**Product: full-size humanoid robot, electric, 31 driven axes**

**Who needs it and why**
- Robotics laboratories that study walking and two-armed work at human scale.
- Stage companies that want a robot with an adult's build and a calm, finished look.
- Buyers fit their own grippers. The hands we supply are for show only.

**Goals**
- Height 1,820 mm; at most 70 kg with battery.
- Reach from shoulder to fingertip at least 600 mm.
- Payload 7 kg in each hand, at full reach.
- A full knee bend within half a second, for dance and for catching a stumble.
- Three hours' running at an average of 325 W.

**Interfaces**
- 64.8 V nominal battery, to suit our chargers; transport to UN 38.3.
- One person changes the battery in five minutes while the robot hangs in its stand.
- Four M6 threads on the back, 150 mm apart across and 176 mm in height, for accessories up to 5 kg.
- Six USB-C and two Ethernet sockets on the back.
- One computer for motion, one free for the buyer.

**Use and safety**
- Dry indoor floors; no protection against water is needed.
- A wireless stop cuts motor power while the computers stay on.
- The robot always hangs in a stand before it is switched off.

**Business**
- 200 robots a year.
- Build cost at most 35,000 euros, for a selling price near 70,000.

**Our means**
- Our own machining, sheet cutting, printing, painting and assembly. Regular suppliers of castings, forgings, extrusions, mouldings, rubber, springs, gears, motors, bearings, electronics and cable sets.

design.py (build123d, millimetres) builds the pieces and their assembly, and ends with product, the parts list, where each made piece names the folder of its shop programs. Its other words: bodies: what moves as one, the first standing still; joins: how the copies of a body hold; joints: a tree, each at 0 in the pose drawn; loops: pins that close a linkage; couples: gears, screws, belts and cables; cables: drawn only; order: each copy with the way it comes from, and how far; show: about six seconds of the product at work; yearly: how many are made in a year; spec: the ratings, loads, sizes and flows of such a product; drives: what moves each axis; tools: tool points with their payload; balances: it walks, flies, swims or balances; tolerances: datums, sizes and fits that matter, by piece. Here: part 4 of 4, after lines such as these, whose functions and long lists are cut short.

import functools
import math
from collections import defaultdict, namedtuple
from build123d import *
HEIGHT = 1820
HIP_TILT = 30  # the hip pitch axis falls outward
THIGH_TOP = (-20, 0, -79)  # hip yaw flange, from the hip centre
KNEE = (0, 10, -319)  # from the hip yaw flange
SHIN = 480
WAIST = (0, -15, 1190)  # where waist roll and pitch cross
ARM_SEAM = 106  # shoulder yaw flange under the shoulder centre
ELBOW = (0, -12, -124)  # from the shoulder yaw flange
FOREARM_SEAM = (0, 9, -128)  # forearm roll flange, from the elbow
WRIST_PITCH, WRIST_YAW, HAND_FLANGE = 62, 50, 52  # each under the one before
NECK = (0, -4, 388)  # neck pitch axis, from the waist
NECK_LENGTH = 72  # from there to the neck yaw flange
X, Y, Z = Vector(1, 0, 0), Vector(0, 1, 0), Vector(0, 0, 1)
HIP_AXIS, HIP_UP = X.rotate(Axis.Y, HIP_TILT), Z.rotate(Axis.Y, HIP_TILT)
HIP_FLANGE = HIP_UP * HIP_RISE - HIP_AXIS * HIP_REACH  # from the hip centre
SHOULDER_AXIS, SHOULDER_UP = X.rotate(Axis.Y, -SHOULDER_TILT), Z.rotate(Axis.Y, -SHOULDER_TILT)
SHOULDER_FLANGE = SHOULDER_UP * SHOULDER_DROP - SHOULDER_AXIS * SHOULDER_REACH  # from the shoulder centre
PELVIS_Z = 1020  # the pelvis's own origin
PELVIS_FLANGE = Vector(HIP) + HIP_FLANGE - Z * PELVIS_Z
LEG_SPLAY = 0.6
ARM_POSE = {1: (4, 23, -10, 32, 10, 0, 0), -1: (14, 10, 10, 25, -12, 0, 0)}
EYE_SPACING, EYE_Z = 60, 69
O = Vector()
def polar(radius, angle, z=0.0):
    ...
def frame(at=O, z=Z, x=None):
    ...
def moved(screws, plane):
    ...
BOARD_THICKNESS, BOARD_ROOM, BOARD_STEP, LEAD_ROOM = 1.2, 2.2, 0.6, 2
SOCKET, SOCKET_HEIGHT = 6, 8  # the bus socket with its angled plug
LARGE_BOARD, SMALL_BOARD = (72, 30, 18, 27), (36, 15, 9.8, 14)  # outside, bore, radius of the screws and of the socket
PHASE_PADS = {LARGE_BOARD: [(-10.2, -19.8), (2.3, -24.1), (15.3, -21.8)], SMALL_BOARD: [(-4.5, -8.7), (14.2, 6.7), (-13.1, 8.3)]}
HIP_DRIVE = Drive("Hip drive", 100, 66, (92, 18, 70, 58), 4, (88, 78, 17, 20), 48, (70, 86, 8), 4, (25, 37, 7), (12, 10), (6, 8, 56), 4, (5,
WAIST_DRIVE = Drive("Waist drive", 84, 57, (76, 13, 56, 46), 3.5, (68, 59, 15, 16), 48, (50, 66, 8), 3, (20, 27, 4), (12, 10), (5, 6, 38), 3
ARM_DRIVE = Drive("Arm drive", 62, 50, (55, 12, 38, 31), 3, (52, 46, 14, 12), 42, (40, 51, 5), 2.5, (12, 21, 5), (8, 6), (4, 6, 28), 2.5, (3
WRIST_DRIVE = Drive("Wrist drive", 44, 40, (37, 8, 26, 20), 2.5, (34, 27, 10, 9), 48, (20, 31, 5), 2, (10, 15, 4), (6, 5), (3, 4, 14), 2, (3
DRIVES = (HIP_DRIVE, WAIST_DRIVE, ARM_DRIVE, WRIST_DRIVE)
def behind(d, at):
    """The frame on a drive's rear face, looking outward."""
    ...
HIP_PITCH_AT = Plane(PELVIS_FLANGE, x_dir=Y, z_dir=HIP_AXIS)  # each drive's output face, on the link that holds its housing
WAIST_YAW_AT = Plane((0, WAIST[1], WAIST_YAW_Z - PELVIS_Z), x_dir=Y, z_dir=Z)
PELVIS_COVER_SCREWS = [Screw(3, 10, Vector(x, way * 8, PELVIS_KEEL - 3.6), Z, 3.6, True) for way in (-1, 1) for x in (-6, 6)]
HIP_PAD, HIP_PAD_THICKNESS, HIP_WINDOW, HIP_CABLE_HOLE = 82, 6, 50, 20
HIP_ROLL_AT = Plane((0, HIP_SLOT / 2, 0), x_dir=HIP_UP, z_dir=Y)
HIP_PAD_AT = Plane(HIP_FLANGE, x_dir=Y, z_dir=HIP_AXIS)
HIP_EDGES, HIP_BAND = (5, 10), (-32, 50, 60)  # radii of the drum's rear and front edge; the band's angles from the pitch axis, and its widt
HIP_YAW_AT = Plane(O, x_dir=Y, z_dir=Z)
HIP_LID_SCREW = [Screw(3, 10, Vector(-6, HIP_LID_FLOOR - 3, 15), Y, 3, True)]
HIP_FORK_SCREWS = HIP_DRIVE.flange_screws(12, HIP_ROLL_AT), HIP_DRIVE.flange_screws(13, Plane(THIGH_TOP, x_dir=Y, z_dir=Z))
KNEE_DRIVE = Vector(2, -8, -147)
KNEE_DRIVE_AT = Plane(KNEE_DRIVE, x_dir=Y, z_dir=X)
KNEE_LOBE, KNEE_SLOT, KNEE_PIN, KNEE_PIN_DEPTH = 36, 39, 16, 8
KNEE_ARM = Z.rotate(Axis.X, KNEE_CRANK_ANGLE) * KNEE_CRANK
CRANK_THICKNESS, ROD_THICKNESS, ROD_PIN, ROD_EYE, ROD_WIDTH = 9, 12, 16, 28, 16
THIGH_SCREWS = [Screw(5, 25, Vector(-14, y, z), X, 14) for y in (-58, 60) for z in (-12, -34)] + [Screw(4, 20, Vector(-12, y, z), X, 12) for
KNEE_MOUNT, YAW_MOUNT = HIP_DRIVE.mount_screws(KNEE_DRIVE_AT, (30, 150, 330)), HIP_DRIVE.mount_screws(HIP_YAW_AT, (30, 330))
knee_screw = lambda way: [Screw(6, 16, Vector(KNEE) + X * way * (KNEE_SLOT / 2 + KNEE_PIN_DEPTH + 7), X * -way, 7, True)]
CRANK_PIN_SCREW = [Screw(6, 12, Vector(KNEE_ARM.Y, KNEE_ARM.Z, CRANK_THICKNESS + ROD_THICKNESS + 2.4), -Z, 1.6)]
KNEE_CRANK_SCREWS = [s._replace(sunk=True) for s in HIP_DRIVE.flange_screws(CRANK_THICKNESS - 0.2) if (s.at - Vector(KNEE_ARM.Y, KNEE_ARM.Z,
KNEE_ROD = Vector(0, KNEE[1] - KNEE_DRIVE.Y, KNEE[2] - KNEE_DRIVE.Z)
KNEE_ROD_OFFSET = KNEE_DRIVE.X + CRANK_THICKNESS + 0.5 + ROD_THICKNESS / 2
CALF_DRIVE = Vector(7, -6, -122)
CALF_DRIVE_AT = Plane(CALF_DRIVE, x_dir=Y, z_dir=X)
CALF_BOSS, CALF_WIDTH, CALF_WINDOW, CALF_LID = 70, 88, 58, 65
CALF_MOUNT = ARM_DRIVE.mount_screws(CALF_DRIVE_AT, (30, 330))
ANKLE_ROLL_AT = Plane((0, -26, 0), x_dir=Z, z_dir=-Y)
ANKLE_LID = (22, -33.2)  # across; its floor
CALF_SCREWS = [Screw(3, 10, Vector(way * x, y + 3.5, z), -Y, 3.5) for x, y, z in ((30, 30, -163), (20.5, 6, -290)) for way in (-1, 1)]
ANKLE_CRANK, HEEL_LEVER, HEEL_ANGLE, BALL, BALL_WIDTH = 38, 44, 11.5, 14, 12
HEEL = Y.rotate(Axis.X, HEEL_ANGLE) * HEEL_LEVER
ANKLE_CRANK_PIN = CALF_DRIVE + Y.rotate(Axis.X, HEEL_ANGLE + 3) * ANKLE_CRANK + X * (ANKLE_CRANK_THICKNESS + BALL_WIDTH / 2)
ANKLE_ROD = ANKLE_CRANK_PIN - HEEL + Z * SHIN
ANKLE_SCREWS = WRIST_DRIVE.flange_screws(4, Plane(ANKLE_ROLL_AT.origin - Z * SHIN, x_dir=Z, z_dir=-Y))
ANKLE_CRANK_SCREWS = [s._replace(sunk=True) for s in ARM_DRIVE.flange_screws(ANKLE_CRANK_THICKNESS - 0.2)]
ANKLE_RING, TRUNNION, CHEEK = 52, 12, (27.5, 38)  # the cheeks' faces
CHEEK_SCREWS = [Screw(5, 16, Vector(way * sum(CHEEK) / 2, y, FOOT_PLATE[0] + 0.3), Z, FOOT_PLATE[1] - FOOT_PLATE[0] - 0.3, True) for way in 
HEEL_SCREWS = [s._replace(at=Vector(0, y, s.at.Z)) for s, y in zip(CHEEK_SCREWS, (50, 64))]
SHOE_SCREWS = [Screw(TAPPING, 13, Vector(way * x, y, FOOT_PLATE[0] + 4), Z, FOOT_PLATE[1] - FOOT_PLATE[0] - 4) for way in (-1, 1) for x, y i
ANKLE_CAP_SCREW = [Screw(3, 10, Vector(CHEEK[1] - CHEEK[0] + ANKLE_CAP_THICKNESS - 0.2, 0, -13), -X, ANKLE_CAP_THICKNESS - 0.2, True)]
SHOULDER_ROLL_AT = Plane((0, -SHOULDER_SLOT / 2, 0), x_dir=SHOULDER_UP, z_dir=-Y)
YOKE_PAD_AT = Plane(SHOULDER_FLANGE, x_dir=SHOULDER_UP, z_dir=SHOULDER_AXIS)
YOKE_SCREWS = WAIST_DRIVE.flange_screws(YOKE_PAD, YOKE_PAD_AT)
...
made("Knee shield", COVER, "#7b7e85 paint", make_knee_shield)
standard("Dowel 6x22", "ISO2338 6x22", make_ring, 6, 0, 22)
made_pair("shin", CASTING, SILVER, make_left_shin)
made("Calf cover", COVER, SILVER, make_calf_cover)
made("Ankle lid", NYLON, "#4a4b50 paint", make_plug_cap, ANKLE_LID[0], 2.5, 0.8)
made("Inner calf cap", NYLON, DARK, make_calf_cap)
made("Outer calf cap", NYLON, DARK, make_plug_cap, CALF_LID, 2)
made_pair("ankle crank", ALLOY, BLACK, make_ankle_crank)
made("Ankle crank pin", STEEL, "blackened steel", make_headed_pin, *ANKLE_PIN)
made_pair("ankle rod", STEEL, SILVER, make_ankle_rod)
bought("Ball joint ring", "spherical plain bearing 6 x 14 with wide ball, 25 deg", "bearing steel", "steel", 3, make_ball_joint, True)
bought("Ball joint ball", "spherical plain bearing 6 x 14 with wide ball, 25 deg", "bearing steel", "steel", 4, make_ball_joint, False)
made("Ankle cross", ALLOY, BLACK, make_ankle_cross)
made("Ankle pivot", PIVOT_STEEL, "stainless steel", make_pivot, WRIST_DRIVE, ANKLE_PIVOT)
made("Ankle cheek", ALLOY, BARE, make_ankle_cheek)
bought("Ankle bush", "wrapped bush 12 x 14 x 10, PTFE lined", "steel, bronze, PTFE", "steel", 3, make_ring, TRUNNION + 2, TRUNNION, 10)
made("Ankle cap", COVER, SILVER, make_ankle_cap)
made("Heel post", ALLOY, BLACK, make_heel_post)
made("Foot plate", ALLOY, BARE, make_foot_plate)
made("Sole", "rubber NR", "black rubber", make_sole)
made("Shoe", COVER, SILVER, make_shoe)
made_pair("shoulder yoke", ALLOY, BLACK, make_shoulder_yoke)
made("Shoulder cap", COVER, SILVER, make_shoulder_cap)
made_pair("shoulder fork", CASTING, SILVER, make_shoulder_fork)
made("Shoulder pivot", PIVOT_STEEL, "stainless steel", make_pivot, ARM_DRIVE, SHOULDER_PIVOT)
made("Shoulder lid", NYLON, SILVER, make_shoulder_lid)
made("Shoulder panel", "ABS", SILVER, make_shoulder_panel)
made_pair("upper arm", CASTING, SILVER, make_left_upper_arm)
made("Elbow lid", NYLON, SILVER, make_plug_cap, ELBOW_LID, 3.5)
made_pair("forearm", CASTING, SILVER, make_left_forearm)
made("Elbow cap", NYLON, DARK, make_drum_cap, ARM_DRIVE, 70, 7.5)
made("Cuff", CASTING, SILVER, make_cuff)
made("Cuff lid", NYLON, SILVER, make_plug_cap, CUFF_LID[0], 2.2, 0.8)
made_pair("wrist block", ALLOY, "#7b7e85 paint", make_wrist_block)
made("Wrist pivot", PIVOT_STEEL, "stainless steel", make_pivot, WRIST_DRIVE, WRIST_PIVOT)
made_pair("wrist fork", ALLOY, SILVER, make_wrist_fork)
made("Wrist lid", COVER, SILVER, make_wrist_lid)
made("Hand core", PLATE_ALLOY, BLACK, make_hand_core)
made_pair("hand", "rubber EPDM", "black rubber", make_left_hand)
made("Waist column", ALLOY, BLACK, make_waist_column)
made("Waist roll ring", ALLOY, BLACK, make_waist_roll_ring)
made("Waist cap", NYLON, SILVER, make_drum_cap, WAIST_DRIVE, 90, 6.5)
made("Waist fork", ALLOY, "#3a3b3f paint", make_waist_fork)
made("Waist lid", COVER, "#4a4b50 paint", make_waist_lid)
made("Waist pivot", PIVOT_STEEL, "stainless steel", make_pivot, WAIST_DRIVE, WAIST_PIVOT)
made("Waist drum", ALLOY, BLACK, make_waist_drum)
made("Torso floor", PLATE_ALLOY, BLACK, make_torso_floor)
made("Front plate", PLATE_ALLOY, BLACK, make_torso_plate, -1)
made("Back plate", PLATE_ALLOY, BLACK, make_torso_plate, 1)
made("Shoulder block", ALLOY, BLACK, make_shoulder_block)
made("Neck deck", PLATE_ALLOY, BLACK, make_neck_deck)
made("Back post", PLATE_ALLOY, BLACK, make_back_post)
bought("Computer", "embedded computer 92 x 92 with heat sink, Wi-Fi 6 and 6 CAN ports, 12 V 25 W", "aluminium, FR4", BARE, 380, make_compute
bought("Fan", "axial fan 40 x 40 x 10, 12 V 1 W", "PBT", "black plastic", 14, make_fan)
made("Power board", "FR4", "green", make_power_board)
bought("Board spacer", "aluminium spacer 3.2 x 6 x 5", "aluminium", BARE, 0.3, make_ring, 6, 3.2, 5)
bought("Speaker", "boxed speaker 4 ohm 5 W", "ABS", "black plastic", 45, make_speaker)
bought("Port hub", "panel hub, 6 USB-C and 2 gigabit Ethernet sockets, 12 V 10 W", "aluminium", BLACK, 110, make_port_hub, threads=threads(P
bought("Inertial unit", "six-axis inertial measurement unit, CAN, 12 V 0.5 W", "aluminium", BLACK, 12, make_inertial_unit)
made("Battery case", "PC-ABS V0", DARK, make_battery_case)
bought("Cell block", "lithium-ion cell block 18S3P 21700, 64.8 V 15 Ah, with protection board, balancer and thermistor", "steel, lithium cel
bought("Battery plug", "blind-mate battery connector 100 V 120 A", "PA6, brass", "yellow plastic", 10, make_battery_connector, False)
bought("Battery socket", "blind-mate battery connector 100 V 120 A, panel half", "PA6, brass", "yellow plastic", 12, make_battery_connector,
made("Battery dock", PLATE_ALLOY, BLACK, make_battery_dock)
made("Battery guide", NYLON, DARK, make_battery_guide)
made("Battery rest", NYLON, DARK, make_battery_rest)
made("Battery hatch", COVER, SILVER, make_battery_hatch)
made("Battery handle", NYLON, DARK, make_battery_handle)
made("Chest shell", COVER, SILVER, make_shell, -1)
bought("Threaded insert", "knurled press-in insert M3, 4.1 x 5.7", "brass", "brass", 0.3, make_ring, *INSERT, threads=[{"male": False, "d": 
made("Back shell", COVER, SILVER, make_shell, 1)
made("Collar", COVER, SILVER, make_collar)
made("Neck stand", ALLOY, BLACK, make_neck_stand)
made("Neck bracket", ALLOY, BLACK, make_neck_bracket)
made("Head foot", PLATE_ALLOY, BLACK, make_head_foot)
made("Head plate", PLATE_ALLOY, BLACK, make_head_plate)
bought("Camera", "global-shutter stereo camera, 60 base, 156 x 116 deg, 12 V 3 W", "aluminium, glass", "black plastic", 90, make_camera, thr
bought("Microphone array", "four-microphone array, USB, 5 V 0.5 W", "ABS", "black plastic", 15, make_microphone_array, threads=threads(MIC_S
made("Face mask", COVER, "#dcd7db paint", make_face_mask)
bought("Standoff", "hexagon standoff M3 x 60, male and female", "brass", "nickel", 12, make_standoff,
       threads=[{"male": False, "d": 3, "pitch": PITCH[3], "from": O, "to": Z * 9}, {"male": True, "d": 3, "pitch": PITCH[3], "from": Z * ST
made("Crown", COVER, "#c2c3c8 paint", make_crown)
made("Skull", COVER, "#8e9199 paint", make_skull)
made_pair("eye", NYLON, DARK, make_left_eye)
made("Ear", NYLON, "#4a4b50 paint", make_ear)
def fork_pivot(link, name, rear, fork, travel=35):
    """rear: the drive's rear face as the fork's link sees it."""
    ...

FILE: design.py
def build_foot(n, shin, cross, foot):
    plate_ = foot.put("Foot plate")
    steps = [first(plate_), foot.step(post := foot.put("Heel post"), Z, 20), *foot.screw(HEEL_SCREWS),
             group(f"{n} cross", [first(cross.put("Ankle cross")), *mount(cross, WRIST_DRIVE, f"{n} ankle roll", ANKLE_ROLL_AT, shin.inside(Z * -SHIN).inside(ANKLE_ROLL_AT), WRIST_DRIVE.mount_screws(ANKLE_ROLL_AT))])]
    foot = foot.sided(1)
    for way in (-1, 1):
        side = foot.inside(Plane(X * way * CHEEK[0], x_dir=X * way, z_dir=Z))
        steps += [group(f"{n} cheek {way}", [first(cheek := side.put("Ankle cheek")), side.fit("Ankle bush", frame(O, X), cheek, "press", X)]), side.step(f"@{n} cheek {way}", X, 25), *foot.screw([s for s in CHEEK_SCREWS if s.at.X * way > 0])]
        steps += [foot.step(f"@{n} cross", X, 60)] * (way < 0)
    steps += [foot.step(foot.put("Shoe"), Z, 100), *foot.screw(SHOE_SCREWS), foot.fit("Sole", O, plate_, "glue", -Z)]
    for way in (-1, 1):
        side = foot.inside(Plane(X * way * CHEEK[0], x_dir=X * way, z_dir=Z))
        steps += [side.step(side.put("Ankle cap"), X, 15), *side.screw(ANKLE_CAP_SCREW)]
    return group(f"{n} foot", steps), post


def build_shin(n, shin, knee_rod):
    body = shin.put("Shin", handed=True)
    cross = shin.joint(f"{n} ankle roll", f"{n} ankle cross", Z * -SHIN, -Y, (-20, 17), -LEG_SPLAY)
    foot = cross.joint(f"{n} ankle pitch", f"{n} foot", O, X, (-65, 35))
    crank = shin.joint(f"{n} ankle crank", f"{n} ankle crank", CALF_DRIVE, X)
    heel = shin.place.inverse() * Pos(foot.point(HEEL))
    line = ANKLE_CRANK_PIN - Vector(heel.position.X * shin.side, heel.position.Y, heel.position.Z)
    bar = crank.joint(f"{n} ankle rod", f"{n} ankle rod", ANKLE_CRANK_PIN - CALF_DRIVE, X, kind="ball")
    on_bar, on_hub = bar.inside(Plane(-line, x_dir=line, z_dir=X - line.normalized() * line.normalized().X)), crank.inside(Plane(O, x_dir=Y, z_dir=X))
    LOOPS.append({"between": [bar.name, foot.name], "at": foot.point(HEEL), "axis": foot.way(X), "type": "ball"})
    rod_, arm = on_bar.put("Ankle rod", handed=True), on_hub.put("Ankle crank", handed=True)
    ends = [(on_bar.put("Ball joint ring", X * x), link.put("Ball joint ball", frame(at, X))) for x, link, at in ((0, foot, HEEL), (ANKLE_ROD.length, crank, ANKLE_CRANK_PIN - CALF_DRIVE))]
    JOINS.extend([ring, rod_, "press"] for ring, _ in ends)
    foot_steps, post = build_foot(n, shin, cross, foot)
    return group(f"{n} shin", [
        first(body), *(shin.fit("Knee bearing", frame(X * way * (KNEE_SLOT / 2 - 1), X * -way), body, "press", X * way) for way in (-1, 1)),
        *mount(shin, ARM_DRIVE, f"{n} ankle crank", CALF_DRIVE_AT, on_hub, CALF_MOUNT, driven=f"{n} ankle pitch", gain=HEEL_LEVER / ANKLE_CRANK),
        group(f"{n} ankle linkage", [first(rod_), *(on_bar.step(end, Z, 15) for end in ends), crank.step(arm, -X, 10), crank.fit("Ankle crank pin", frame(ANKLE_CRANK_PIN - CALF_DRIVE + X * BALL_WIDTH / 2, X), arm, "press", X)]),
        shin.step(f"@{n} ankle linkage", Y, 110), *on_hub.screw(ANKLE_CRANK_SCREWS),
        foot_steps, shin.step(f"@{n} foot", -Z, 80), *shin.screw(ANKLE_SCREWS), fork_pivot(shin.inside(Z * -SHIN), "Ankle pivot", behind(WRIST_DRIVE, ANKLE_ROLL_AT), body, 11),
        foot.fit("Dowel 6x22", frame(HEEL - X * 11, X), post, "press", X, 40), shin.step(shin.put("Calf cover"), Y, 60), *shin.screw(CALF_SCREWS),
        shin.fit("Ankle lid", frame(Y * ANKLE_LID[1] - Z * SHIN, -Y), body, "press", -Y),
        shin.fit("Inner calf cap", behind(ARM_DRIVE, CALF_DRIVE_AT), COVERS[f"{n} ankle crank"], "press", -X), shin.fit("Outer calf cap", frame(CALF_DRIVE + X * (CALF_WIDTH / 2 - 1.5 - CALF_DRIVE.X), X), body, "press", X),
        shin.fit("Knee shield", O, body, "press", -Y, 40), *knee_linkage(n, shin, knee_rod, body)])


def knee_linkage(n, shin, knee_rod, body):
    """The rod is symmetric about its long axis, so the right leg takes it turned over."""
    bar = knee_rod.inside(Plane(KNEE_ROD - X * KNEE_DRIVE.X, x_dir=-KNEE_ROD * shin.side, z_dir=X))
    rod_, eyes = bar.put("Knee rod"), (Z * -ROD_THICKNESS / 2, Vector(KNEE_ROD.length * shin.side, 0, KNEE_ROD_OFFSET - ROD_THICKNESS / 2))
    LOOPS.append({"between": [knee_rod.name, shin.name], "at": shin.point(KNEE_ARM), "axis": shin.way(X)})
    return [group(f"{n} knee rod", [first(rod_), *(bar.fit("Knee rod bearing", eye, rod_, "press", Z) for eye in eyes)]), shin.step(f"@{n} knee rod", Z, 40), shin.fit("Dowel 16x35", frame(KNEE_ARM - X * 17.5, X), body, "press", X, 45)]


def build_leg(n, pelvis):
    hip = pelvis.joint(f"{n} hip pitch", f"{n} hip", PELVIS_FLANGE, HIP_AXIS, (-140, 159), origin=-HIP_FLANGE)
    fork = hip.joint(f"{n} hip roll", f"{n} hip fork", O, -Y, (-27, 125), LEG_SPLAY)
    thigh = fork.joint(f"{n} hip yaw", f"{n} thigh", THIGH_TOP, Z, (-162, 162))
    shin = thigh.joint(f"{n} knee", f"{n} shin", KNEE, X, (-5, 145))
    crank = thigh.joint(f"{n} knee crank", f"{n} knee crank", KNEE_DRIVE, X)
    knee_rod = crank.joint(f"{n} knee rod", f"{n} knee rod", KNEE_ARM, X)
    on_hub, halves = crank.inside(Plane(O, x_dir=Y, z_dir=X)), {way: thigh.put(name, handed=True) for way, name in ((-1, "Inner thigh"), (1, "Outer thigh"))}
    pin = lambda way: [first(halves[way]), thigh.step(thigh.put("Knee pin", frame(Vector(KNEE) + X * way * KNEE_SLOT / 2, X * way)), X * -way, 25), *thigh.screw(knee_screw(way))]
    leg = [*pin(-1), *mount(thigh, HIP_DRIVE, f"{n} knee crank", KNEE_DRIVE_AT, on_hub, KNEE_MOUNT, driven=f"{n} knee"),
           crank.step(on_hub.put("Knee crank", handed=True), X, 20), *on_hub.screw(KNEE_CRANK_SCREWS),
           build_shin(n, shin, knee_rod), thigh.step(f"@{n} shin", X, 70), crank.step(crank.put("Crank washer", frame(KNEE_ARM + X * (CRANK_THICKNESS + ROD_THICKNESS + 0.8), X)), X, 10), *on_hub.screw(CRANK_PIN_SCREW),
           drive(HIP_DRIVE, f"{n} hip yaw", thigh.inside(HIP_YAW_AT), fork.inside(THIGH_TOP).inside(HIP_YAW_AT)), thigh.step(f"@{n} hip yaw drive", X, 70),
           group(f"{n} outer thigh", pin(1)), thigh.step(f"@{n} outer thigh", X, 70), *thigh.screw(THIGH_SCREWS), *thigh.screw(YAW_MOUNT),
           thigh.fit("Knee cap", Plane(behind(HIP_DRIVE, KNEE_DRIVE_AT).origin, x_dir=Y, z_dir=-X), COVERS[f"{n} knee crank"], "press", -X),
           fork.step(body := fork.put("Hip fork", handed=True), Z, 20), *fork.screw(HIP_FORK_SCREWS[1])]
    band = X.rotate(Axis.Y, HIP_TILT - (HIP_BAND[0] + HIP_BAND[1]) / 2)
    return [*mount(pelvis, HIP_DRIVE, f"{n} hip pitch", HIP_PITCH_AT, hip.inside(HIP_PAD_AT), HIP_DRIVE.mount_screws(HIP_PITCH_AT), 1), pelvis.fit("Hip ring", HIP_PITCH_AT, "Pelvis frame-1", "glue", HIP_AXIS, 50)], [
        hip.step(bracket := hip.put("Hip bracket", handed=True), HIP_AXIS, 30), *hip.screw(HIP_DRIVE.flange_screws(HIP_PAD_THICKNESS, HIP_PAD_AT)), hip.fit("Hip band", Plane(O, x_dir=band * hip.side, z_dir=Y), bracket, "glue", band),
        *mount(hip, HIP_DRIVE, f"{n} hip roll", HIP_ROLL_AT, fork.inside(HIP_ROLL_AT), HIP_DRIVE.mount_screws(HIP_ROLL_AT), 1),
        group(f"{n} leg", leg), fork.step(f"@{n} leg", (0.5, 0, -0.87), 140), *fork.screw(HIP_FORK_SCREWS[0]), fork_pivot(fork, "Hip pivot", behind(HIP_DRIVE, HIP_ROLL_AT), body, 45),
        fork.step(fork.put("Hip lid", handed=True), -Y, 10), *fork.screw(HIP_LID_SCREW)]


def build_arm(n, torso):
    pose = ARM_POSE[torso.side]
    yoke = torso.joint(f"{n} shoulder pitch", f"{n} shoulder", TORSO_FLANGE, SHOULDER_AXIS, (-150, 105), pose[0], -SHOULDER_FLANGE)
    fork = yoke.joint(f"{n} shoulder roll", f"{n} shoulder fork", O, -Y, (-30, 140), pose[1])
    upper = fork.joint(f"{n} shoulder yaw", f"{n} upper arm", Z * -ARM_SEAM, Z, (-150, 150), pose[2])
    fore = upper.joint(f"{n} elbow", f"{n} forearm", ELBOW, -X, (-85, 145), pose[3])
    cuff = fore.joint(f"{n} forearm roll", f"{n} cuff", FOREARM_SEAM, Z, (-150, 150), pose[4])
    wrist = cuff.joint(f"{n} wrist pitch", f"{n} wrist", Z * -WRIST_PITCH, Y, (-35, 35), pose[5])
    hand = wrist.joint(f"{n} wrist yaw", f"{n} hand", Z * -WRIST_YAW, -X, (-92.5, 92.5), pose[6])
    down, at_pitch, at_yaw = Plane(O, x_dir=Y, z_dir=-Z), cuff.inside(Z * -WRIST_PITCH), hand.inside(Z * WRIST_YAW)
    arm = [first(fork_body := fork.put("Shoulder fork", handed=True)), *mount(fork, ARM_DRIVE, f"{n} shoulder yaw", SHOULDER_YAW_AT, upper.inside(down), ARM_DRIVE.mount_screws(SHOULDER_YAW_AT, (30, 330)), 1),
           upper.step(upper_body := upper.put("Upper arm", handed=True), -Z, 20), *upper.screw(UPPER_ARM_SCREWS[0]),
           group(f"{n} forearm", [first(fore.put("Forearm", handed=True)), *mount(fore, ARM_DRIVE, f"{n} elbow", ELBOW_AT, upper.inside(ELBOW).inside(ELBOW_AT), ARM_DRIVE.mount_screws(ELBOW_AT, (30, 150))),
                                  fore.fit("Elbow cap", behind(ARM_DRIVE, ELBOW_AT), COVERS[f"{n} elbow"], "press", -X),
                                  *mount(fore, ARM_DRIVE, f"{n} forearm roll", FOREARM_ROLL_AT, cuff.inside(down), ARM_DRIVE.mount_screws(FOREARM_ROLL_AT, (30, 330)), 1)]),
           fore.step(f"@{n} forearm", -Z, 60), *upper.screw(UPPER_ARM_SCREWS[1]), upper.fit("Elbow lid", frame(Vector(ELBOW) + X * (ELBOW_CHEEK[1] - 3), X), upper_body, "press", X),
           cuff.step(cuff_body := cuff.put("Cuff"), -Z, 20), *cuff.screw(CUFF_SCREWS[0]),
           group(f"{n} wrist", [first(wrist.put("Wrist block", handed=True)), *mount(wrist, WRIST_DRIVE, f"{n} wrist pitch", WRIST_PITCH_AT, at_pitch.inside(WRIST_PITCH_AT), WRIST_MOUNTS[0], 1),
                                *mount(wrist, WRIST_DRIVE, f"{n} wrist yaw", WRIST_YAW_AT, at_yaw.inside(WRIST_YAW_AT), WRIST_MOUNTS[1], 1)]),
           wrist.step(f"@{n} wrist", -Z, 60), *cuff.screw(CUFF_SCREWS[1]), fork_pivot(at_pitch, "Wrist pivot", behind(WRIST_DRIVE, WRIST_PITCH_AT), cuff_body),
           *(cuff.fit("Dowel 2.5x10", p, cuff_body, "press", Y) for p in CUFF_DOWELS), *(at_pitch.fit("Cuff lid", frame(Y * way * CUFF_LID[1], Y * way), cuff_body, "press", Y * way) for way in (-1, 1)),
           group(f"{n} hand", [first(hand_fork := hand.put("Wrist fork", handed=True)), hand.step(core := hand.put("Hand core", Z * -HAND_FLANGE), -Z, 20), *hand.screw(HAND_SCREWS), hand.fit("Hand", Plane(Z * -HAND_FLANGE, x_dir=polar(1, HAND_TURN), z_dir=Z), core, "glue", -Z, 60, True)]),
           hand.step(f"@{n} hand", -Z, 60), *hand.screw(WRIST_FORK_SCREWS), fork_pivot(at_yaw, "Wrist pivot", behind(WRIST_DRIVE, WRIST_YAW_AT), hand_fork),
           *(hand.fit("Dowel 2.5x10", p, hand_fork, "press", -X) for p in WRIST_FORK_DOWELS),
           *(step for way in (-1, 1) for step in (hand.step(hand.put("Wrist lid", Plane(O, x_dir=X * way * hand.side, z_dir=Z)), X * way, 10), *hand.screw(wrist_lid_screw(way))))]
    block_ = torso.inside(SHOULDER_PITCH_AT).inside(symmetric(torso))
    return group(f"{n} shoulder block", [first(block_body := block_.put("Shoulder block")), *mount(torso, WAIST_DRIVE, f"{n} shoulder pitch", SHOULDER_PITCH_AT, yoke.inside(YOKE_PAD_AT), WAIST_DRIVE.mount_screws(SHOULDER_PITCH_AT), 1, limit=120)]), [
        torso.fit("Shoulder panel", Plane(SHOULDER_PITCH_AT.offset(SHOULDER_PANEL[torso.side < 0]).origin, x_dir=SHOULDER_UP * torso.side, z_dir=SHOULDER_AXIS * torso.side), block_body, "glue", SHOULDER_AXIS),
        yoke.step(yoke.put("Shoulder yoke", handed=True), SHOULDER_AXIS, 30), *yoke.screw(YOKE_SCREWS[:2] + YOKE_SCREWS[5:], 100),
        {"put": yoke.screw(YOKE_SCREWS[2:5])[0]["put"], "path": [yoke.way(SHOULDER_AXIS * 17), yoke.way(Y * 70)]},
        *mount(yoke, ARM_DRIVE, f"{n} shoulder roll", SHOULDER_ROLL_AT, fork.inside(SHOULDER_ROLL_AT), YOKE_MOUNT),
        yoke.step(yoke.put("Shoulder cap", SHOULDER_CAP_AT), SHOULDER_AXIS, 120), *yoke.screw(SHOULDER_CAP_SCREWS),
        group(f"{n} arm", arm), fork.step(f"@{n} arm", (0.6, 0, -0.8), 110), *fork.screw(SHOULDER_FORK_SCREWS), fork_pivot(fork, "Shoulder pivot", behind(ARM_DRIVE, SHOULDER_ROLL_AT), fork_body),
        *(fork.fit("Shoulder lid", Plane(O, x_dir=X * way, z_dir=Z), fork_body, "press", Y * way) for way in (-1, 1))]


def symmetric(link):
    """A piece that is the same before and behind serves the right side turned half round."""
    return Plane(O, x_dir=X * link.side, z_dir=Z)


def build_head(head):
    upright, mask = head.put("Head plate"), head.put("Face mask")
    posts = [frame(s.at - Y * s.grip, -Y) for s in FACE_SCREWS]
    frame_ = [first(head.put("Head foot")), head.step(upright, Z, 20), *head.screw(HEAD_PLATE_SCREWS), head.step(head.put("Camera"), -Y, 20), *head.screw(CAMERA_SCREWS), head.step(head.put("Microphone array"), Y, 20), *head.screw(MIC_SCREWS),
              head.step(head.put("Skull"), -Z, 170), *head.screw(SKULL_SCREWS)]
    face = [first(mask), *(head.sided(side).fit("Eye", O, mask, "glue", -Y, handed=True) for side in (1, -1)), *(head.fit("Threaded insert", p.offset(STANDOFF), mask, "press", Y, 10) for p in posts), head.step([head.put("Standoff", p) for p in posts], Y, 15)]
    return [group("head frame", frame_), head.step("@head frame", Z, 130), *head.screw(HEAD_SCREWS), group("face", face), head.step("@face", -Y, 120), *head.screw(FACE_SCREWS), head.step(head.put("Crown"), Z, 110),
            *(step for way in (-1, 1) for step in (head.step(head.put("Ear", frame((way * EAR_BAR, *EAR[:2]), X * way)), X * way, 20), *head.screw(ear_screw(way))))]


def build_torso(torso, blocks):
    neck = torso.joint("neck pitch", "neck", NECK, X, NECK_RANGE)
    head = neck.joint("neck yaw", "head", Z * NECK_LENGTH, Z, (-100, 100))
    at_neck, floor = torso.inside(NECK), torso.put("Torso floor")

    def unit(name, at, screws):
        return [torso.step(torso.put(name, at), at.z_dir, 20), *torso.screw(moved(screws, at))]

    def upright(way):
        at = COMPUTER_AT[way]
        steps = [first(body := torso.put("Back plate" if way > 0 else "Front plate")), torso.fit("Battery guide", Plane((0, 0, BATTERY_GUIDE[2]), x_dir=X, z_dir=Z * way), body, "glue", Y * -way), *unit("Computer", at, COMPUTER_SCREWS), torso.step(torso.put("Fan", at.offset(COMPUTER[2])), at.z_dir, 20), *torso.screw(moved(FAN_SCREWS, at))]
        if way > 0:
            steps += [torso.step([torso.put("Board spacer", frame(s.at - Y * s.grip, Y)) for s in moved(POWER_SCREWS, POWER_AT)], Y, 10), *unit("Power board", POWER_AT, POWER_SCREWS), *unit("Port hub", PORTS_AT, PORTS_SCREWS),
                      torso.step([torso.put("Back post", frame((x, BAY + PLATE, z), Y)) for x, z in BACK_PATTERN], Y, 20), *torso.screw(BACK_POST_SCREWS)]
        else:
            steps += unit("Speaker", SPEAKER_AT, SPEAKER_SCREWS)
        return [group(f"plate {way}", steps), torso.step(f"@plate {way}", Y * way, 30), *torso.screw(floor_screws(way))]

    fixings = lambda way: torso.screw(both(block_screws(way)) + deck_screws(way) + [s for s in DOCK_SCREWS if s.at.Y * way > 0])
    dock, case, chest = (torso.put(name) for name in ("Battery dock", "Battery case", "Chest shell"))
    middle = Vector((sum(BATTERY_X) + 2.5) / 2, 0, sum(BATTERY_Z) / 2)
    return [group("floor", [first(floor), torso.fit("Battery rest", O, floor, "glue", Z), *unit("Inertial unit", IMU_AT, IMU_SCREWS)]), torso.step("@floor", Z, 20), *torso.screw(DRUM_SCREWS), *upright(-1),
            *(step for g in blocks for step in (g, torso.step(f"@{g['group']}", Y, 110))),
            group("dock", [first(dock), torso.fit("Battery socket", BATTERY_PLUG, dock, "glue", X)]), torso.step("@dock", Y, 110),
            group("neck", [group("neck stand", [first(at_neck.put("Neck stand")), *mount(at_neck, WRIST_DRIVE, "neck pitch", NECK_PITCH_AT, neck.inside(NECK_PITCH_AT), WRIST_DRIVE.mount_screws(NECK_PITCH_AT), 1)]),
                           first(torso.put("Neck deck")), torso.step("@neck stand", Z, 20), *torso.screw(NECK_STAND_SCREWS),
                           group("neck bracket", [first(neck.put("Neck bracket")), *mount(neck, WRIST_DRIVE, "neck yaw", NECK_YAW_AT, head.inside(Plane(O, x_dir=Y, z_dir=Z)), WRIST_DRIVE.mount_screws(NECK_YAW_AT, (150, 210)), 1)]),
                           neck.step("@neck bracket", X, 60), *neck.screw(NECK_BRACKET_SCREWS),
                           torso.step(torso.put("Collar"), Z, 110), *torso.screw(COLLAR_SCREWS)]),
            torso.step("@neck", Z, 60), *fixings(-1), group("chest", [first(chest), *(torso.fit("Threaded insert", frame(s.at - Y * s.grip, -Y), chest, "press", Y, 10) for s in CHEST_SCREWS)]), torso.step("@chest", -Y, 110), *torso.screw(CHEST_SCREWS, 110), *upright(1), *fixings(1),
            torso.step(torso.put("Back shell"), Y, 120), *torso.screw(BACK_SCREWS), *build_head(head),
            group("battery", [first(case), torso.fit("Battery plug", BATTERY_PLUG, case, "glue", -X), torso.step(torso.put("Cell block", middle), X, 170), torso.step(torso.put("Battery hatch"), X, 20), *torso.screw(BATTERY_SCREWS),
                              torso.step(torso.put("Battery handle"), X, 20), *torso.screw(HANDLE_SCREWS)]), torso.step("@battery", X, 220), *torso.screw(HATCH_SCREWS)]


def build_robot():
    leg = Vector(THIGH_TOP) + Vector(KNEE) - Z * SHIN
    pelvis = LINKS["pelvis"] = Link("pelvis", Pos(0, 0, PELVIS_Z + leg.Z - leg.rotate(Axis.Y, -LEG_SPLAY).Z))
    frame_, sides = pelvis.put("Pelvis frame"), (("left", 1), ("right", -1))
    legs = [build_leg(n, pelvis.sided(side)) for n, side in sides]
    column = pelvis.joint("waist yaw", "waist column", WAIST_YAW_AT.origin, Z, (-100, 100), origin=Z * -COLUMN_FOOT)
    fork = column.joint("waist roll", "waist fork", O, Y, (-30, 30))
    torso = fork.joint("waist pitch", "torso", O, X, (-25, 30))
    arms = [build_arm(n, torso.sided(side)) for n, side in sides]
    return [first(frame_), *legs[0][0], *legs[1][0], *mount(pelvis, WAIST_DRIVE, "waist yaw", WAIST_YAW_AT, column.inside(Plane(Z * COLUMN_FOOT, x_dir=Y, z_dir=Z)), WAIST_DRIVE.mount_screws(WAIST_YAW_AT), 1),
            pelvis.fit("Waist sleeve", WAIST_YAW_AT.origin, frame_, "glue", Z, 40), *(pelvis.step(pelvis.put(name), Y * way, 100) for name, way in (("Front pelvis cover", -1), ("Back pelvis cover", 1))), *pelvis.screw(PELVIS_COVER_SCREWS), *legs[0][1], *legs[1][1],
            group("column", [first(ring := column.put("Waist roll ring")), *(column.fit("Dowel 6x20", p - Z * 11.5, ring, "press", -Z) for p in ROLL_RING_DOWELS), column.step(column.put("Waist column"), -Z, 20), *column.screw(ROLL_RING_SCREWS),
                             *mount(column, WAIST_DRIVE, "waist roll", WAIST_ROLL_AT, fork.inside(WAIST_ROLL_AT), WAIST_DRIVE.mount_screws(WAIST_ROLL_AT)), column.fit("Waist cap", behind(WAIST_DRIVE, WAIST_ROLL_AT), COVERS["waist roll"], "press", Y)]),
            column.step("@column", Z, 20), *column.screw(COLUMN_SCREWS), fork.step(fork_body := fork.put("Waist fork"), -Y, 100), *fork.screw(WAIST_FORK_SCREWS[0]),
            group("drum", [first(torso.put("Waist drum")), *mount(torso, WAIST_DRIVE, "waist pitch", WAIST_PITCH_AT, fork.inside(WAIST_PITCH_AT), WAIST_DRIVE.mount_screws(WAIST_PITCH_AT), 1)]),
            torso.step("@drum", Z, 90), *fork.screw(WAIST_FORK_SCREWS[1]), fork_pivot(fork, "Waist pivot", behind(WAIST_DRIVE, WAIST_PITCH_AT), fork_body),
            *(fork.fit("Waist lid", frame(X * way * (WAIST_SLOT / 2 + WAIST_CHEEK[0] - 1.6), X * way), fork_body, "glue", X * way, 8) for way in (-1, 1)),
            *build_torso(torso, [a[0] for a in arms]), *arms[0][1], *arms[1][1]]


ORDER = build_robot()
for k, n in enumerate(("left", "right"), 1):
    for joint, seats in {"hip roll": ["hip bracket"], "hip yaw": ["inner thigh", "outer thigh"], "knee crank": ["inner thigh"], "ankle crank": ["shin"], "shoulder roll": ["shoulder yoke"], "shoulder yaw": ["shoulder fork"],
                         "elbow": ["forearm"], "forearm roll": ["forearm"], "wrist pitch": ["wrist block"], "wrist yaw": ["wrist block"]}.items():
        bedded(f"{n} {joint}", *(f"{n.title()} {seat_}-1" for seat_ in seats))
    for joint, seat_ in {"hip pitch": "Pelvis frame-1", "ankle roll": f"Ankle cross-{k}", "shoulder pitch": f"Shoulder block-{k}"}.items():
        bedded(f"{n} {joint}", seat_)
for joint, seat_ in {"waist yaw": "Pelvis frame", "waist roll": "Waist roll ring", "waist pitch": "Waist drum", "neck pitch": "Neck stand", "neck yaw": "Neck bracket"}.items():
    bedded(joint, f"{seat_}-1")

# ---------------------------------------------------------------- harness
def plug(joint):
    """The end of a drive's bus plug."""
    case, d = CASES[joint]
    return [(case, d.socket - Z * SOCKET_HEIGHT)]


def tube(joint, way=1, x=0.0):
    """From a drive's plug through its hollow shaft to the output face, or (way = -1) back."""
    case, d = CASES[joint]
    return [*plug(joint), *((case, Vector(x, y, z)) for y, z in ((d.board[3] / 2, -d.length - 2.6), (0, d.tube_end), (0, -d.length / 2), (0, -6)))][::way]


def via(link, *points):
    return [(link, Vector(p)) for p in points]


def cable(d, *runs, finish="black rubber"):
    stops = [(link.name, link.point(p)) for run in runs for link, p in run]
    ways = [(b[1] - a[1]).normalized() for a, b in zip(stops, stops[1:])]
    CABLES.append({"d": d, "finish": finish, "through": [[*stop, (a + b).normalized()] for stop, a, b in zip(stops, ways[:1] + ways, ways + ways[-1:])]})


def outlet(x, y):
    """A connector on the power board."""
    return via(LINKS["torso"], POWER_AT.from_local_coords((x, y, 9)))


def wire_leg(n, side):
    torso, column, pelvis = (LINKS[name].sided(side) for name in ("torso", "waist column", "pelvis"))
    hip, fork, thigh, shin = (LINKS[f"{n} {name}"] for name in ("hip", "hip fork", "thigh", "shin"))
    cable(5, outlet(-side * 26, -42), via(torso, (30, 68, 100), (44, 66, 62)), via(column, (54, 64, 5), (50, 52, -42), (42, 20, -60), (27, 0, -61), (11, 0, -61), (2.5, 0, -74)),
          via(pelvis, (2.5, WAIST[1], 72), (2.5, WAIST[1], 46), (14, -8, 31)), plug(f"{n} hip pitch"))
    on_pad = lambda along, y: HIP_FLANGE + HIP_AXIS * along + Y * y
    cable(4, tube(f"{n} hip pitch"), via(hip, on_pad(8, -8), on_pad(11, -22), on_pad(26, -30), (-14, -30, 17), (8, -31, 18), (22, -30, 2)), plug(f"{n} hip roll"))
    cable(4, plug(f"{n} hip roll"), via(hip, (12, -31, -19), (-4, -33, -19)), via(fork, (-14, -40, -13), (-15.5, -53, -19), (-17.5, -56, -38), (-17.5, -55, -57), (-17.5, -42, -65), (-18.5, -12, -65), (-20, -1, -76)), tube(f"{n} hip yaw", -1))
    cable(4, plug(f"{n} hip yaw"), via(thigh, (-18, 4, -80), (12, 14, -84), (27, 20, -105), (24, 12, -132), (11, -1, -143)), tube(f"{n} knee crank", -1, 2.2))
    cable(3, tube(f"{n} knee crank", 1, -2.2), via(thigh, (9, -5, -151), (19, 10, -166), (16, 20, -205), (6, 28, -240), (0, 46, -300)), via(shin, (0, 34, -22), (0, 18, -52), (12, 10, -78), (30, 0, -100), (24, -5, -119)), tube(f"{n} ankle crank", -1, 1.2))
    cable(2.5, tube(f"{n} ankle crank", 1, -1.6), via(shin, (22, -8, -126), (28, -16, -146), (12, -22, -190), (-8, -10, -280), (-10, 0, -380), (-10, 6, -430), (-10, 7, -449), (-15, 17, -464)), plug(f"{n} ankle roll"))


def wire_arm(n, side):
    torso, yoke, fork, upper, fore, cuff, wrist = LINKS["torso"].sided(side), *(LINKS[f"{n} {name}"] for name in ("shoulder", "shoulder fork", "upper arm", "forearm", "cuff", "wrist"))
    cable(4, outlet(-side * 30, 42), via(torso, (52, 66, 201), (58, 64, 220), (62, 62, 250), (62, 51, 274), (56, 28, 300)), plug(f"{n} shoulder pitch"))
    on_yoke = lambda along, up, y: SHOULDER_AXIS * along + SHOULDER_UP * up + Y * y
    cable(3, tube(f"{n} shoulder pitch"), via(yoke, on_yoke(-47, 30, 3), on_yoke(-40, 27, 14), on_yoke(-30, 21, 22.5), on_yoke(-18, 12, 25)), plug(f"{n} shoulder roll"))
    cable(3, plug(f"{n} shoulder roll"), via(fork, (-9.5, 25, -7), (-1, 26.5, -12), (0, 28.8, -19), (0, 28.6, -36), (0, 26, -47), (4, 19, -52)), plug(f"{n} shoulder yaw"))
    cable(3, tube(f"{n} shoulder yaw"), via(upper, (0, 0, -20), (6, -2, -60), (15, -5, -83), (27, -9, -99), (34.5, -12, -113), (29, -12, -123)), tube(f"{n} elbow", -1))
    cable(3, plug(f"{n} elbow"), via(fore, (-34.5, 12, 0), (-34.5, 5, -22), (-32, 1, -33), (-24, 6, -42.5), (-12, 6, -52), (0, 9, -68)), plug(f"{n} forearm roll"))
    cable(2.5, tube(f"{n} forearm roll"), via(cuff, (0, -2, -14), (0, -14, -28)), via(wrist, (0, -18, 24), (9, -20, 6)), plug(f"{n} wrist pitch"))
    cable(2.5, plug(f"{n} wrist pitch"), via(wrist, (12, -20, -13), (18, -18, -19), (19.5, -17, -33), (20, -12, -48)), plug(f"{n} wrist yaw"))


def wire_torso():
    torso, column, neck, head = (LINKS[name] for name in ("torso", "waist column", "neck", "head"))
    computer = lambda way, x, y: via(torso, COMPUTER_AT[way].from_local_coords((x, y, 7)))
    cable(8, via(torso, (DOCK_X[0], 0, DOCK_Z), (-100, 14, DOCK_Z - 4), (-98, 46, 226), (-84, 64, 205), (-64, 67, 176)), outlet(40, 0), finish="orange rubber")
    cable(4, outlet(8, -42), via(torso, (-14, 65, 98), (-30, 44, 64), (-37, 16, 62), (-29, 0, 50)), plug("waist pitch"))
    cable(4, outlet(-8, -42), via(torso, (14, 72, 100), (40, 76, 60)), via(column, (50, 88, 5), (36, 104, -40), (12, 114, -53), (0, 115, -43), (0, 115.5, -20), (14, 115.5, 4)), plug("waist roll"))
    cable(4, plug("left hip pitch"), via(LINKS["pelvis"], (14, 4, 30), (-10, -8, 34)), plug("waist yaw"))
    cable(3, outlet(12, 42), via(torso, (-52, 66, 200), (-58, 62, 250), (-58, 50, 280), (-38, 14, 322), (-28, NECK[1], 347), (-28, NECK[1], 380)), plug("neck pitch"))
    cable(2.5, plug("neck pitch"), via(neck, (-25, 0, 24)), plug("neck yaw"))
    cable(3, computer(1, -46, -10), via(torso, (-60, 58, 272), (-62, 46, 283), (-40, 18, 322), (-29, NECK[1] + 3, 344), (-30, NECK[1] + 6, 385)), via(neck, (-26, 8, 22), (-8, 3, 29), (0, 0, 36), (0, 0, 66)), via(head, (0, 0, 14), (0, -8, 33), (0, -24, 38), (8, -40, 46), (10, -45, EYE_Z - 8)))
    cable(2, via(head, (0, -45, EYE_Z + 8), (-20, -38, 90), (-38, -22, 92), (-30, -14, 92)))
    cable(3, outlet(-12, 42), via(torso, (12, 66, 202)), computer(1, 12, 46))
    cable(3, outlet(-40, 0), via(torso, (66, 62, 185), (66, 62, 240), (62, 50, 268), (50, 0, 262), (62, -48, 266), (62, -60, 246)), computer(-1, 46, 0))
    cable(4, computer(1, 46, -30), via(torso, (54, 62, 300)), via(torso, PORTS_AT.from_local_coords((PORTS[0] / 2, 0, 10))))
    cable(4, computer(1, -46, 10), via(torso, (-62, 60, 250), (-65, 48, 266), (-50, 0, 262), (-62, -48, 266), (-62, -60, 246)), computer(-1, -46, 0))
    cable(2, computer(-1, 0, -46), via(torso, SPEAKER_AT.from_local_coords((0, 20, 7))))
    cable(2, outlet(40, 14), via(torso, (-48, 62, 110), (-42, 52, 66), (-50, 24, 64)), via(torso, IMU_AT.from_local_coords((0, -16, 4))))
    for way, at in COMPUTER_AT.items():
        cable(1.5, via(torso, *(at.from_local_coords(p) for p in ((20, 0, COMPUTER[2] + 5), (40, 0, COMPUTER[2] + 3), (50, 0, COMPUTER[2] - 4)))), computer(way, 46, 8))


for limb_side in (("left", 1), ("right", -1)):
    wire_leg(*limb_side)
    wire_arm(*limb_side)
wire_torso()
for case, size in CASES.values():  # each motor's three leads, to its driver board
    for pad in (Vector(x * case.side, y) for x, y in PHASE_PADS[size.board]):
        cable(1.6 if size.board == LARGE_BOARD else 0.9, via(case, pad.normalized() * (size.gap / 2 + 2.4) + Z * (size.board_front + BOARD_ROOM), pad + Z * size.board_front), finish="copper")
if __name__ == "__main__":
    assembly = Compound(children=[
        *copies("Hip drive housing"),  # Hip drive housing
        *copies("Hip drive hub"),  # Hip drive hub
        *copies("Hip drive rotor shaft"),  # Hip drive rotor shaft
        *copies("Hip drive cover"),  # Hip drive cover
        *copies("Hip drive cable tube"),  # Hip drive cable tube
        *copies("Hip drive stator"),  # Hip drive stator
        *copies("Hip drive rotor"),  # Hip drive rotor
        *copies("Hip drive ring gear"),  # Hip drive ring gear
        *copies("Hip drive planet carrier"),  # Hip drive planet carrier
        *copies("Hip drive sun gear"),  # Hip drive sun gear
        *copies("Hip drive output bearing outer ring"),  # Hip drive output bearing outer ring
        *copies("Hip drive output bearing inner ring"),  # Hip drive output bearing inner ring
        *copies("Hip drive rotor bearing outer ring"),  # Hip drive rotor bearing outer ring
        *copies("Hip drive rotor bearing inner ring"),  # Hip drive rotor bearing inner ring
        *copies("Hip drive rotor encoder ring"),  # Hip drive rotor encoder ring
        *copies("Hip drive output encoder ring"),  # Hip drive output encoder ring
        *copies("Dowel 4x10"),  # Dowel 4x10
        *copies("Waist drive housing"),  # Waist drive housing
        *copies("Waist drive hub"),  # Waist drive hub
        *copies("Waist drive rotor shaft"),  # Waist drive rotor shaft
        *copies("Waist drive cover"),  # Waist drive cover
        *copies("Waist drive cable tube"),  # Waist drive cable tube
        *copies("Waist drive stator"),  # Waist drive stator
        *copies("Waist drive rotor"),  # Waist drive rotor
        *copies("Waist drive ring gear"),  # Waist drive ring gear
        *copies("Waist drive planet carrier"),  # Waist drive planet carrier
        *copies("Waist drive sun gear"),  # Waist drive sun gear
        *copies("Waist drive output bearing outer ring"),  # Waist drive output bearing outer ring
        *copies("Waist drive output bearing inner ring"),  # Waist drive output bearing inner ring
        *copies("Waist drive rotor bearing outer ring"),  # Waist drive rotor bearing outer ring
        *copies("Waist drive rotor bearing inner ring"),  # Waist drive rotor bearing inner ring
        *copies("Waist drive rotor encoder ring"),  # Waist drive rotor encoder ring
        *copies("Waist drive output encoder ring"),  # Waist drive output encoder ring
        *copies("Arm drive housing"),  # Arm drive housing
        *copies("Arm drive hub"),  # Arm drive hub
        *copies("Arm drive rotor shaft"),  # Arm drive rotor shaft
        *copies("Arm drive cover"),  # Arm drive cover
        *copies("Arm drive cable tube"),  # Arm drive cable tube
        *copies("Arm drive stator"),  # Arm drive stator
        *copies("Arm drive rotor"),  # Arm drive rotor
        *copies("Arm drive ring gear"),  # Arm drive ring gear
        *copies("Arm drive planet carrier"),  # Arm drive planet carrier
        *copies("Arm drive sun gear"),  # Arm drive sun gear
        *copies("Arm drive output bearing outer ring"),  # Arm drive output bearing outer ring
        *copies("Arm drive output bearing inner ring"),  # Arm drive output bearing inner ring
        *copies("Arm drive rotor bearing outer ring"),  # Arm drive rotor bearing outer ring
        *copies("Arm drive rotor bearing inner ring"),  # Arm drive rotor bearing inner ring
        *copies("Arm drive rotor encoder ring"),  # Arm drive rotor encoder ring
        *copies("Arm drive output encoder ring"),  # Arm drive output encoder ring
        *copies("Dowel 2.5x6"),  # Dowel 2.5x6
        *copies("Wrist drive housing"),  # Wrist drive housing
        *copies("Wrist drive hub"),  # Wrist drive hub
        *copies("Wrist drive rotor shaft"),  # Wrist drive rotor shaft
        *copies("Wrist drive cover"),  # Wrist drive cover
        *copies("Wrist drive cable tube"),  # Wrist drive cable tube
        *copies("Wrist drive stator"),  # Wrist drive stator
        *copies("Wrist drive rotor"),  # Wrist drive rotor
        *copies("Wrist drive ring gear"),  # Wrist drive ring gear
        *copies("Wrist drive planet carrier"),  # Wrist drive planet carrier
        *copies("Wrist drive sun gear"),  # Wrist drive sun gear
        *copies("Wrist drive output bearing outer ring"),  # Wrist drive output bearing outer ring
        *copies("Wrist drive output bearing inner ring"),  # Wrist drive output bearing inner ring
        *copies("Wrist drive rotor bearing outer ring"),  # Wrist drive rotor bearing outer ring
        *copies("Wrist drive rotor bearing inner ring"),  # Wrist drive rotor bearing inner ring
        *copies("Wrist drive rotor encoder ring"),  # Wrist drive rotor encoder ring
        *copies("Wrist drive output encoder ring"),  # Wrist drive output encoder ring
        *copies("Large driver board"),  # Large driver board
        *copies("Small driver board"),  # Small driver board
        *copies("Bus connector"),  # Bus connector
        *copies("Pelvis frame"),  # Pelvis frame
        *copies("Front pelvis cover"),  # Front pelvis cover
        *copies("Back pelvis cover"),  # Back pelvis cover
        *copies("Hip ring"),  # Hip ring
        *copies("Hip band"),  # Hip band
        *copies("Waist sleeve"),  # Waist sleeve
        *copies("Left hip bracket"),  # Left hip bracket
        *copies("Right hip bracket"),  # Right hip bracket
        *copies("Left hip fork"),  # Left hip fork
        *copies("Right hip fork"),  # Right hip fork
        *copies("Left hip lid"),  # Left hip lid
        *copies("Right hip lid"),  # Right hip lid
        *copies("Hip pivot"),  # Hip pivot
        *copies("Left inner thigh"),  # Left inner thigh
        *copies("Right inner thigh"),  # Right inner thigh
        *copies("Left outer thigh"),  # Left outer thigh
        *copies("Right outer thigh"),  # Right outer thigh
        *copies("Knee cap"),  # Knee cap
        *copies("Left knee crank"),  # Left knee crank
        *copies("Right knee crank"),  # Right knee crank
        *copies("Knee rod"),  # Knee rod
        *copies("Knee pin"),  # Knee pin
        *copies("Knee bearing"),  # Knee bearing
        *copies("Knee rod bearing"),  # Knee rod bearing
        *copies("Dowel 16x35"),  # Dowel 16x35
        *copies("Crank washer"),  # Crank washer
        *copies("Dowel 6x20"),  # Dowel 6x20
        *copies("Dowel 2.5x10"),  # Dowel 2.5x10
        *copies("Knee shield"),  # Knee shield
        *copies("Dowel 6x22"),  # Dowel 6x22
        *copies("Left shin"),  # Left shin
        *copies("Right shin"),  # Right shin
        *copies("Calf cover"),  # Calf cover
        *copies("Ankle lid"),  # Ankle lid
        *copies("Inner calf cap"),  # Inner calf cap
        *copies("Outer calf cap"),  # Outer calf cap
        *copies("Left ankle crank"),  # Left ankle crank
        *copies("Right ankle crank"),  # Right ankle crank
        *copies("Ankle crank pin"),  # Ankle crank pin
        *copies("Left ankle rod"),  # Left ankle rod
        *copies("Right ankle rod"),  # Right ankle rod
        *copies("Ball joint ring"),  # Ball joint ring
        *copies("Ball joint ball"),  # Ball joint ball
        *copies("Ankle cross"),  # Ankle cross
        *copies("Ankle pivot"),  # Ankle pivot
        *copies("Ankle cheek"),  # Ankle cheek
        *copies("Ankle bush"),  # Ankle bush
        *copies("Ankle cap"),  # Ankle cap
        *copies("Heel post"),  # Heel post
        *copies("Foot plate"),  # Foot plate
        *copies("Sole"),  # Sole
        *copies("Shoe"),  # Shoe
        *copies("Left shoulder yoke"),  # Left shoulder yoke
        *copies("Right shoulder yoke"),  # Right shoulder yoke
        *copies("Shoulder cap"),  # Shoulder cap
        *copies("Left shoulder fork"),  # Left shoulder fork
        *copies("Right shoulder fork"),  # Right shoulder fork
        *copies("Shoulder pivot"),  # Shoulder pivot
        *copies("Shoulder lid"),  # Shoulder lid
        *copies("Shoulder panel"),  # Shoulder panel
        *copies("Left upper arm"),  # Left upper arm
        *copies("Right upper arm"),  # Right upper arm
        *copies("Elbow lid"),  # Elbow lid
        *copies("Left forearm"),  # Left forearm
        *copies("Right forearm"),  # Right forearm
        *copies("Elbow cap"),  # Elbow cap
        *copies("Cuff"),  # Cuff
        *copies("Cuff lid"),  # Cuff lid
        *copies("Left wrist block"),  # Left wrist block
        *copies("Right wrist block"),  # Right wrist block
        *copies("Wrist pivot"),  # Wrist pivot
        *copies("Left wrist fork"),  # Left wrist fork
        *copies("Right wrist fork"),  # Right wrist fork
        *copies("Wrist lid"),  # Wrist lid
        *copies("Hand core"),  # Hand core
        *copies("Left hand"),  # Left hand
        *copies("Right hand"),  # Right hand
        *copies("Waist column"),  # Waist column
        *copies("Waist roll ring"),  # Waist roll ring
        *copies("Waist cap"),  # Waist cap
        *copies("Waist fork"),  # Waist fork
        *copies("Waist lid"),  # Waist lid
        *copies("Waist pivot"),  # Waist pivot
        *copies("Waist drum"),  # Waist drum
        *copies("Torso floor"),  # Torso floor
        *copies("Front plate"),  # Front plate
        *copies("Back plate"),  # Back plate
        *copies("Shoulder block"),  # Shoulder block
        *copies("Neck deck"),  # Neck deck
        *copies("Back post"),  # Back post
        *copies("Computer"),  # Computer
        *copies("Fan"),  # Fan
        *copies("Power board"),  # Power board
        *copies("Board spacer"),  # Board spacer
        *copies("Speaker"),  # Speaker
        *copies("Port hub"),  # Port hub
        *copies("Inertial unit"),  # Inertial unit
        *copies("Battery case"),  # Battery case
        *copies("Cell block"),  # Cell block
        *copies("Battery plug"),  # Battery plug
        *copies("Battery socket"),  # Battery socket
        *copies("Battery dock"),  # Battery dock
        *copies("Battery guide"),  # Battery guide
        *copies("Battery rest"),  # Battery rest
        *copies("Battery hatch"),  # Battery hatch
        *copies("Battery handle"),  # Battery handle
        *copies("Chest shell"),  # Chest shell
        *copies("Threaded insert"),  # Threaded insert
        *copies("Back shell"),  # Back shell
        *copies("Collar"),  # Collar
        *copies("Neck stand"),  # Neck stand
        *copies("Neck bracket"),  # Neck bracket
        *copies("Head foot"),  # Head foot
        *copies("Head plate"),  # Head plate
        *copies("Camera"),  # Camera
        *copies("Microphone array"),  # Microphone array
        *copies("Face mask"),  # Face mask
        *copies("Standoff"),  # Standoff
        *copies("Crown"),  # Crown
        *copies("Skull"),  # Skull
        *copies("Left eye"),  # Left eye
        *copies("Right eye"),  # Right eye
        *copies("Ear"),  # Ear
        *copies("Sunk screw M6x16"),  # Sunk screw M6x16
        *copies("Cap screw M4x14"),  # Cap screw M4x14
        *copies("Cap screw M2x6"),  # Cap screw M2x6
        *copies("Cap screw M2.5x6"),  # Cap screw M2.5x6
        *copies("Sunk screw M5x12"),  # Sunk screw M5x12
        *copies("Sunk screw M6x20"),  # Sunk screw M6x20
        *copies("Sunk screw M5x16"),  # Sunk screw M5x16
        *copies("Cap screw M2x8"),  # Cap screw M2x8
        *copies("Sunk screw M3x8"),  # Sunk screw M3x8
        *copies("Tapping screw 2.9x13"),  # Tapping screw 2.9x13
        *copies("Sunk screw M3x10"),  # Sunk screw M3x10
        *copies("Cap screw M2.5x8"),  # Cap screw M2.5x8
        *copies("Sunk screw M4x12"),  # Sunk screw M4x12
        *copies("Cap screw M3x10"),  # Cap screw M3x10
        *copies("Cap screw M6x12"),  # Cap screw M6x12
        *copies("Cap screw M5x25"),  # Cap screw M5x25
        *copies("Cap screw M4x20"),  # Cap screw M4x20
        *copies("Cap screw M6x20"),  # Cap screw M6x20
        *copies("Cap screw M6x16"),  # Cap screw M6x16
        *copies("Cap screw M4x16"),  # Cap screw M4x16
        *copies("Cap screw M3x12"),  # Cap screw M3x12
        *copies("Sunk screw M4x10"),  # Sunk screw M4x10
        *copies("Cap screw M5x16"),  # Cap screw M5x16
        *copies("Cap screw M5x14"),  # Cap screw M5x14
        *copies("Cap screw M5x12"),  # Cap screw M5x12
        *copies("Cap screw M3x14"),  # Cap screw M3x14
        *copies("Cap screw M3x6"),  # Cap screw M3x6
        *copies("Tapping screw 2.9x16"),  # Tapping screw 2.9x16
        *copies("Sunk screw M6x10"),  # Sunk screw M6x10
        *copies("Cap screw M4x8"),  # Cap screw M4x8
        *copies("Sunk screw M3x12"),  # Sunk screw M3x12
        *copies("Cap screw M3x8"),  # Cap screw M3x8
        *copies("Sunk screw M3x25"),  # Sunk screw M3x25
        *copies("Tapping screw 2.9x9.5"),  # Tapping screw 2.9x9.5
        *copies("Tapping screw 2.9x6.5"),  # Tapping screw 2.9x6.5
    ])

# Reamed holes that take two or more pins at once: piece, diameter, places
PIN_HOLES = [*((f"{d.name} hub", d.pin_hole, [p + Z * d.hub / 2 for p in d.carrier_pins()]) for d in DRIVES),
             ("Waist column", DOWEL_SLIP, [p - Z * 5 for p in ROLL_RING_DOWELS]), ("Waist roll ring", 5.98, [p + Z * 5 for p in ROLL_RING_DOWELS]), ("Cuff", DOWEL_SEAT, [p.offset(5).origin for p in CUFF_DOWELS]),
             *((f"{n} wrist fork", DOWEL_SEAT, [p.offset(5).origin.rotate(Axis.Z, 90 - 90 * way) for p in WRIST_FORK_DOWELS]) for n, way in (("Left", 1), ("Right", -1)))]
product = {
    "name": "Full-size humanoid robot",
    "yearly": 200,
    "pieces": {name: about for name, about in PIECES.items() if PLACES.get(name)},
    "bodies": BODIES,
    "joins": JOINS,
    "joints": JOINTS,
    "loops": LOOPS,
    "couples": COUPLES,
    "drives": MOTORS,
    "tools": [{"on": f"{n.title()} hand-1", "at": LINKS[f"{n} hand"].point(Z * (-HAND_FLANGE - 50)), "payload_kg": 7} for n in ("left", "right")],
    "balances": True,
    # Rails. Battery: cell block 18S3P, 64.8 V (75.6 V full), 5 A walking, 120 A for 2 s; through the blind-mate connector and the 8 mm lead to the power board.
    # Motor bus: battery voltage behind the board's MOSFET switch, which the computer and the hand-held radio stop open; one fused outlet for each chain:
    #   each leg 40 A (5 mm to the pelvis, then 4, 3 and 2.5 mm): hip pitch, hip roll, hip yaw, knee on large driver boards; ankle pitch, ankle roll on small ones; the waist yaw drive hangs on the left leg's chain
    #   each arm 20 A (4 mm, then 3 and 2.5 mm): shoulder pitch on a large driver board; shoulder roll and yaw, elbow, forearm roll, wrist pitch and yaw on small ones
    #   waist pitch and waist roll 20 A each (4 mm), on large driver boards; neck pitch and yaw 5 A (3 mm, then 2.5 mm), on small ones.
    #   Each chain's cable holds two power cores and a CAN pair. Each driver board takes its motor's three phases, and reads the rotor's and the output's magnet ring. There are no brakes.
    # 12 V, 3.3 A each, from the power board's two converters: the two computers (3 mm), and through them the fans (1.5 mm), the port hub (4 mm) and the camera (3 mm); the inertial unit (2 mm, CAN).
    # 5 V, from the camera's USB port: the microphone array (2 mm). The speaker (2 mm) hangs on the front computer's amplifier; Ethernet (4 mm) joins the computers.
    "cables": CABLES,
    "order": ORDER,
    "show": [
        {"move": {"left shoulder roll": 60, "right shoulder roll": 60, "left shoulder yaw": 70, "right shoulder yaw": 70, "left elbow": 40, "right elbow": 40, "neck pitch": -10}, "seconds": 1.2},
        {"move": {"waist yaw": 30, "neck yaw": 40, "left elbow": 95, "left wrist pitch": 25, "left forearm roll": 60, "right shoulder roll": 100, "right wrist yaw": 40}, "seconds": 1.2},
        {"move": {"left hip pitch": -65, "left hip roll": 15, "left hip yaw": 25, "left knee": 95, "left ankle pitch": 25, "waist roll": -8, "waist yaw": 0, "neck yaw": -25, "right shoulder pitch": -40, "left elbow": 20}, "seconds": 1.3},
        {"move": {"left hip pitch": 0, "left hip roll": 0, "left hip yaw": 0, "left knee": 0, "left ankle pitch": 0, "waist roll": 0, "waist pitch": 20, "neck yaw": 0, "neck pitch": 15, "left shoulder pitch": -60, "right shoulder pitch": -60,
                  "left shoulder roll": 5, "right shoulder roll": 5, "left shoulder yaw": 0, "right shoulder yaw": 0, "left wrist pitch": 0, "right wrist yaw": 0, "left elbow": 45, "right elbow": 45}, "seconds": 1.3},
        {"move": {"waist pitch": 0, "neck pitch": 0, "right hip pitch": -45, "right knee": 70, "right ankle pitch": -15, "right ankle roll": 10, "left shoulder pitch": -30, "right shoulder pitch": 15, "left forearm roll": 0}, "seconds": 1.2},
    ],
    "tolerances": {name: {"features": [{"at": p, "d": d, "position": 0.02} for p in places]} for name, d, places in PIN_HOLES},
    "spec": {"size": [None, None, HEIGHT], "grams": 70000, "volts": 64.8, "watts": 325, "run_hours": 3},
}
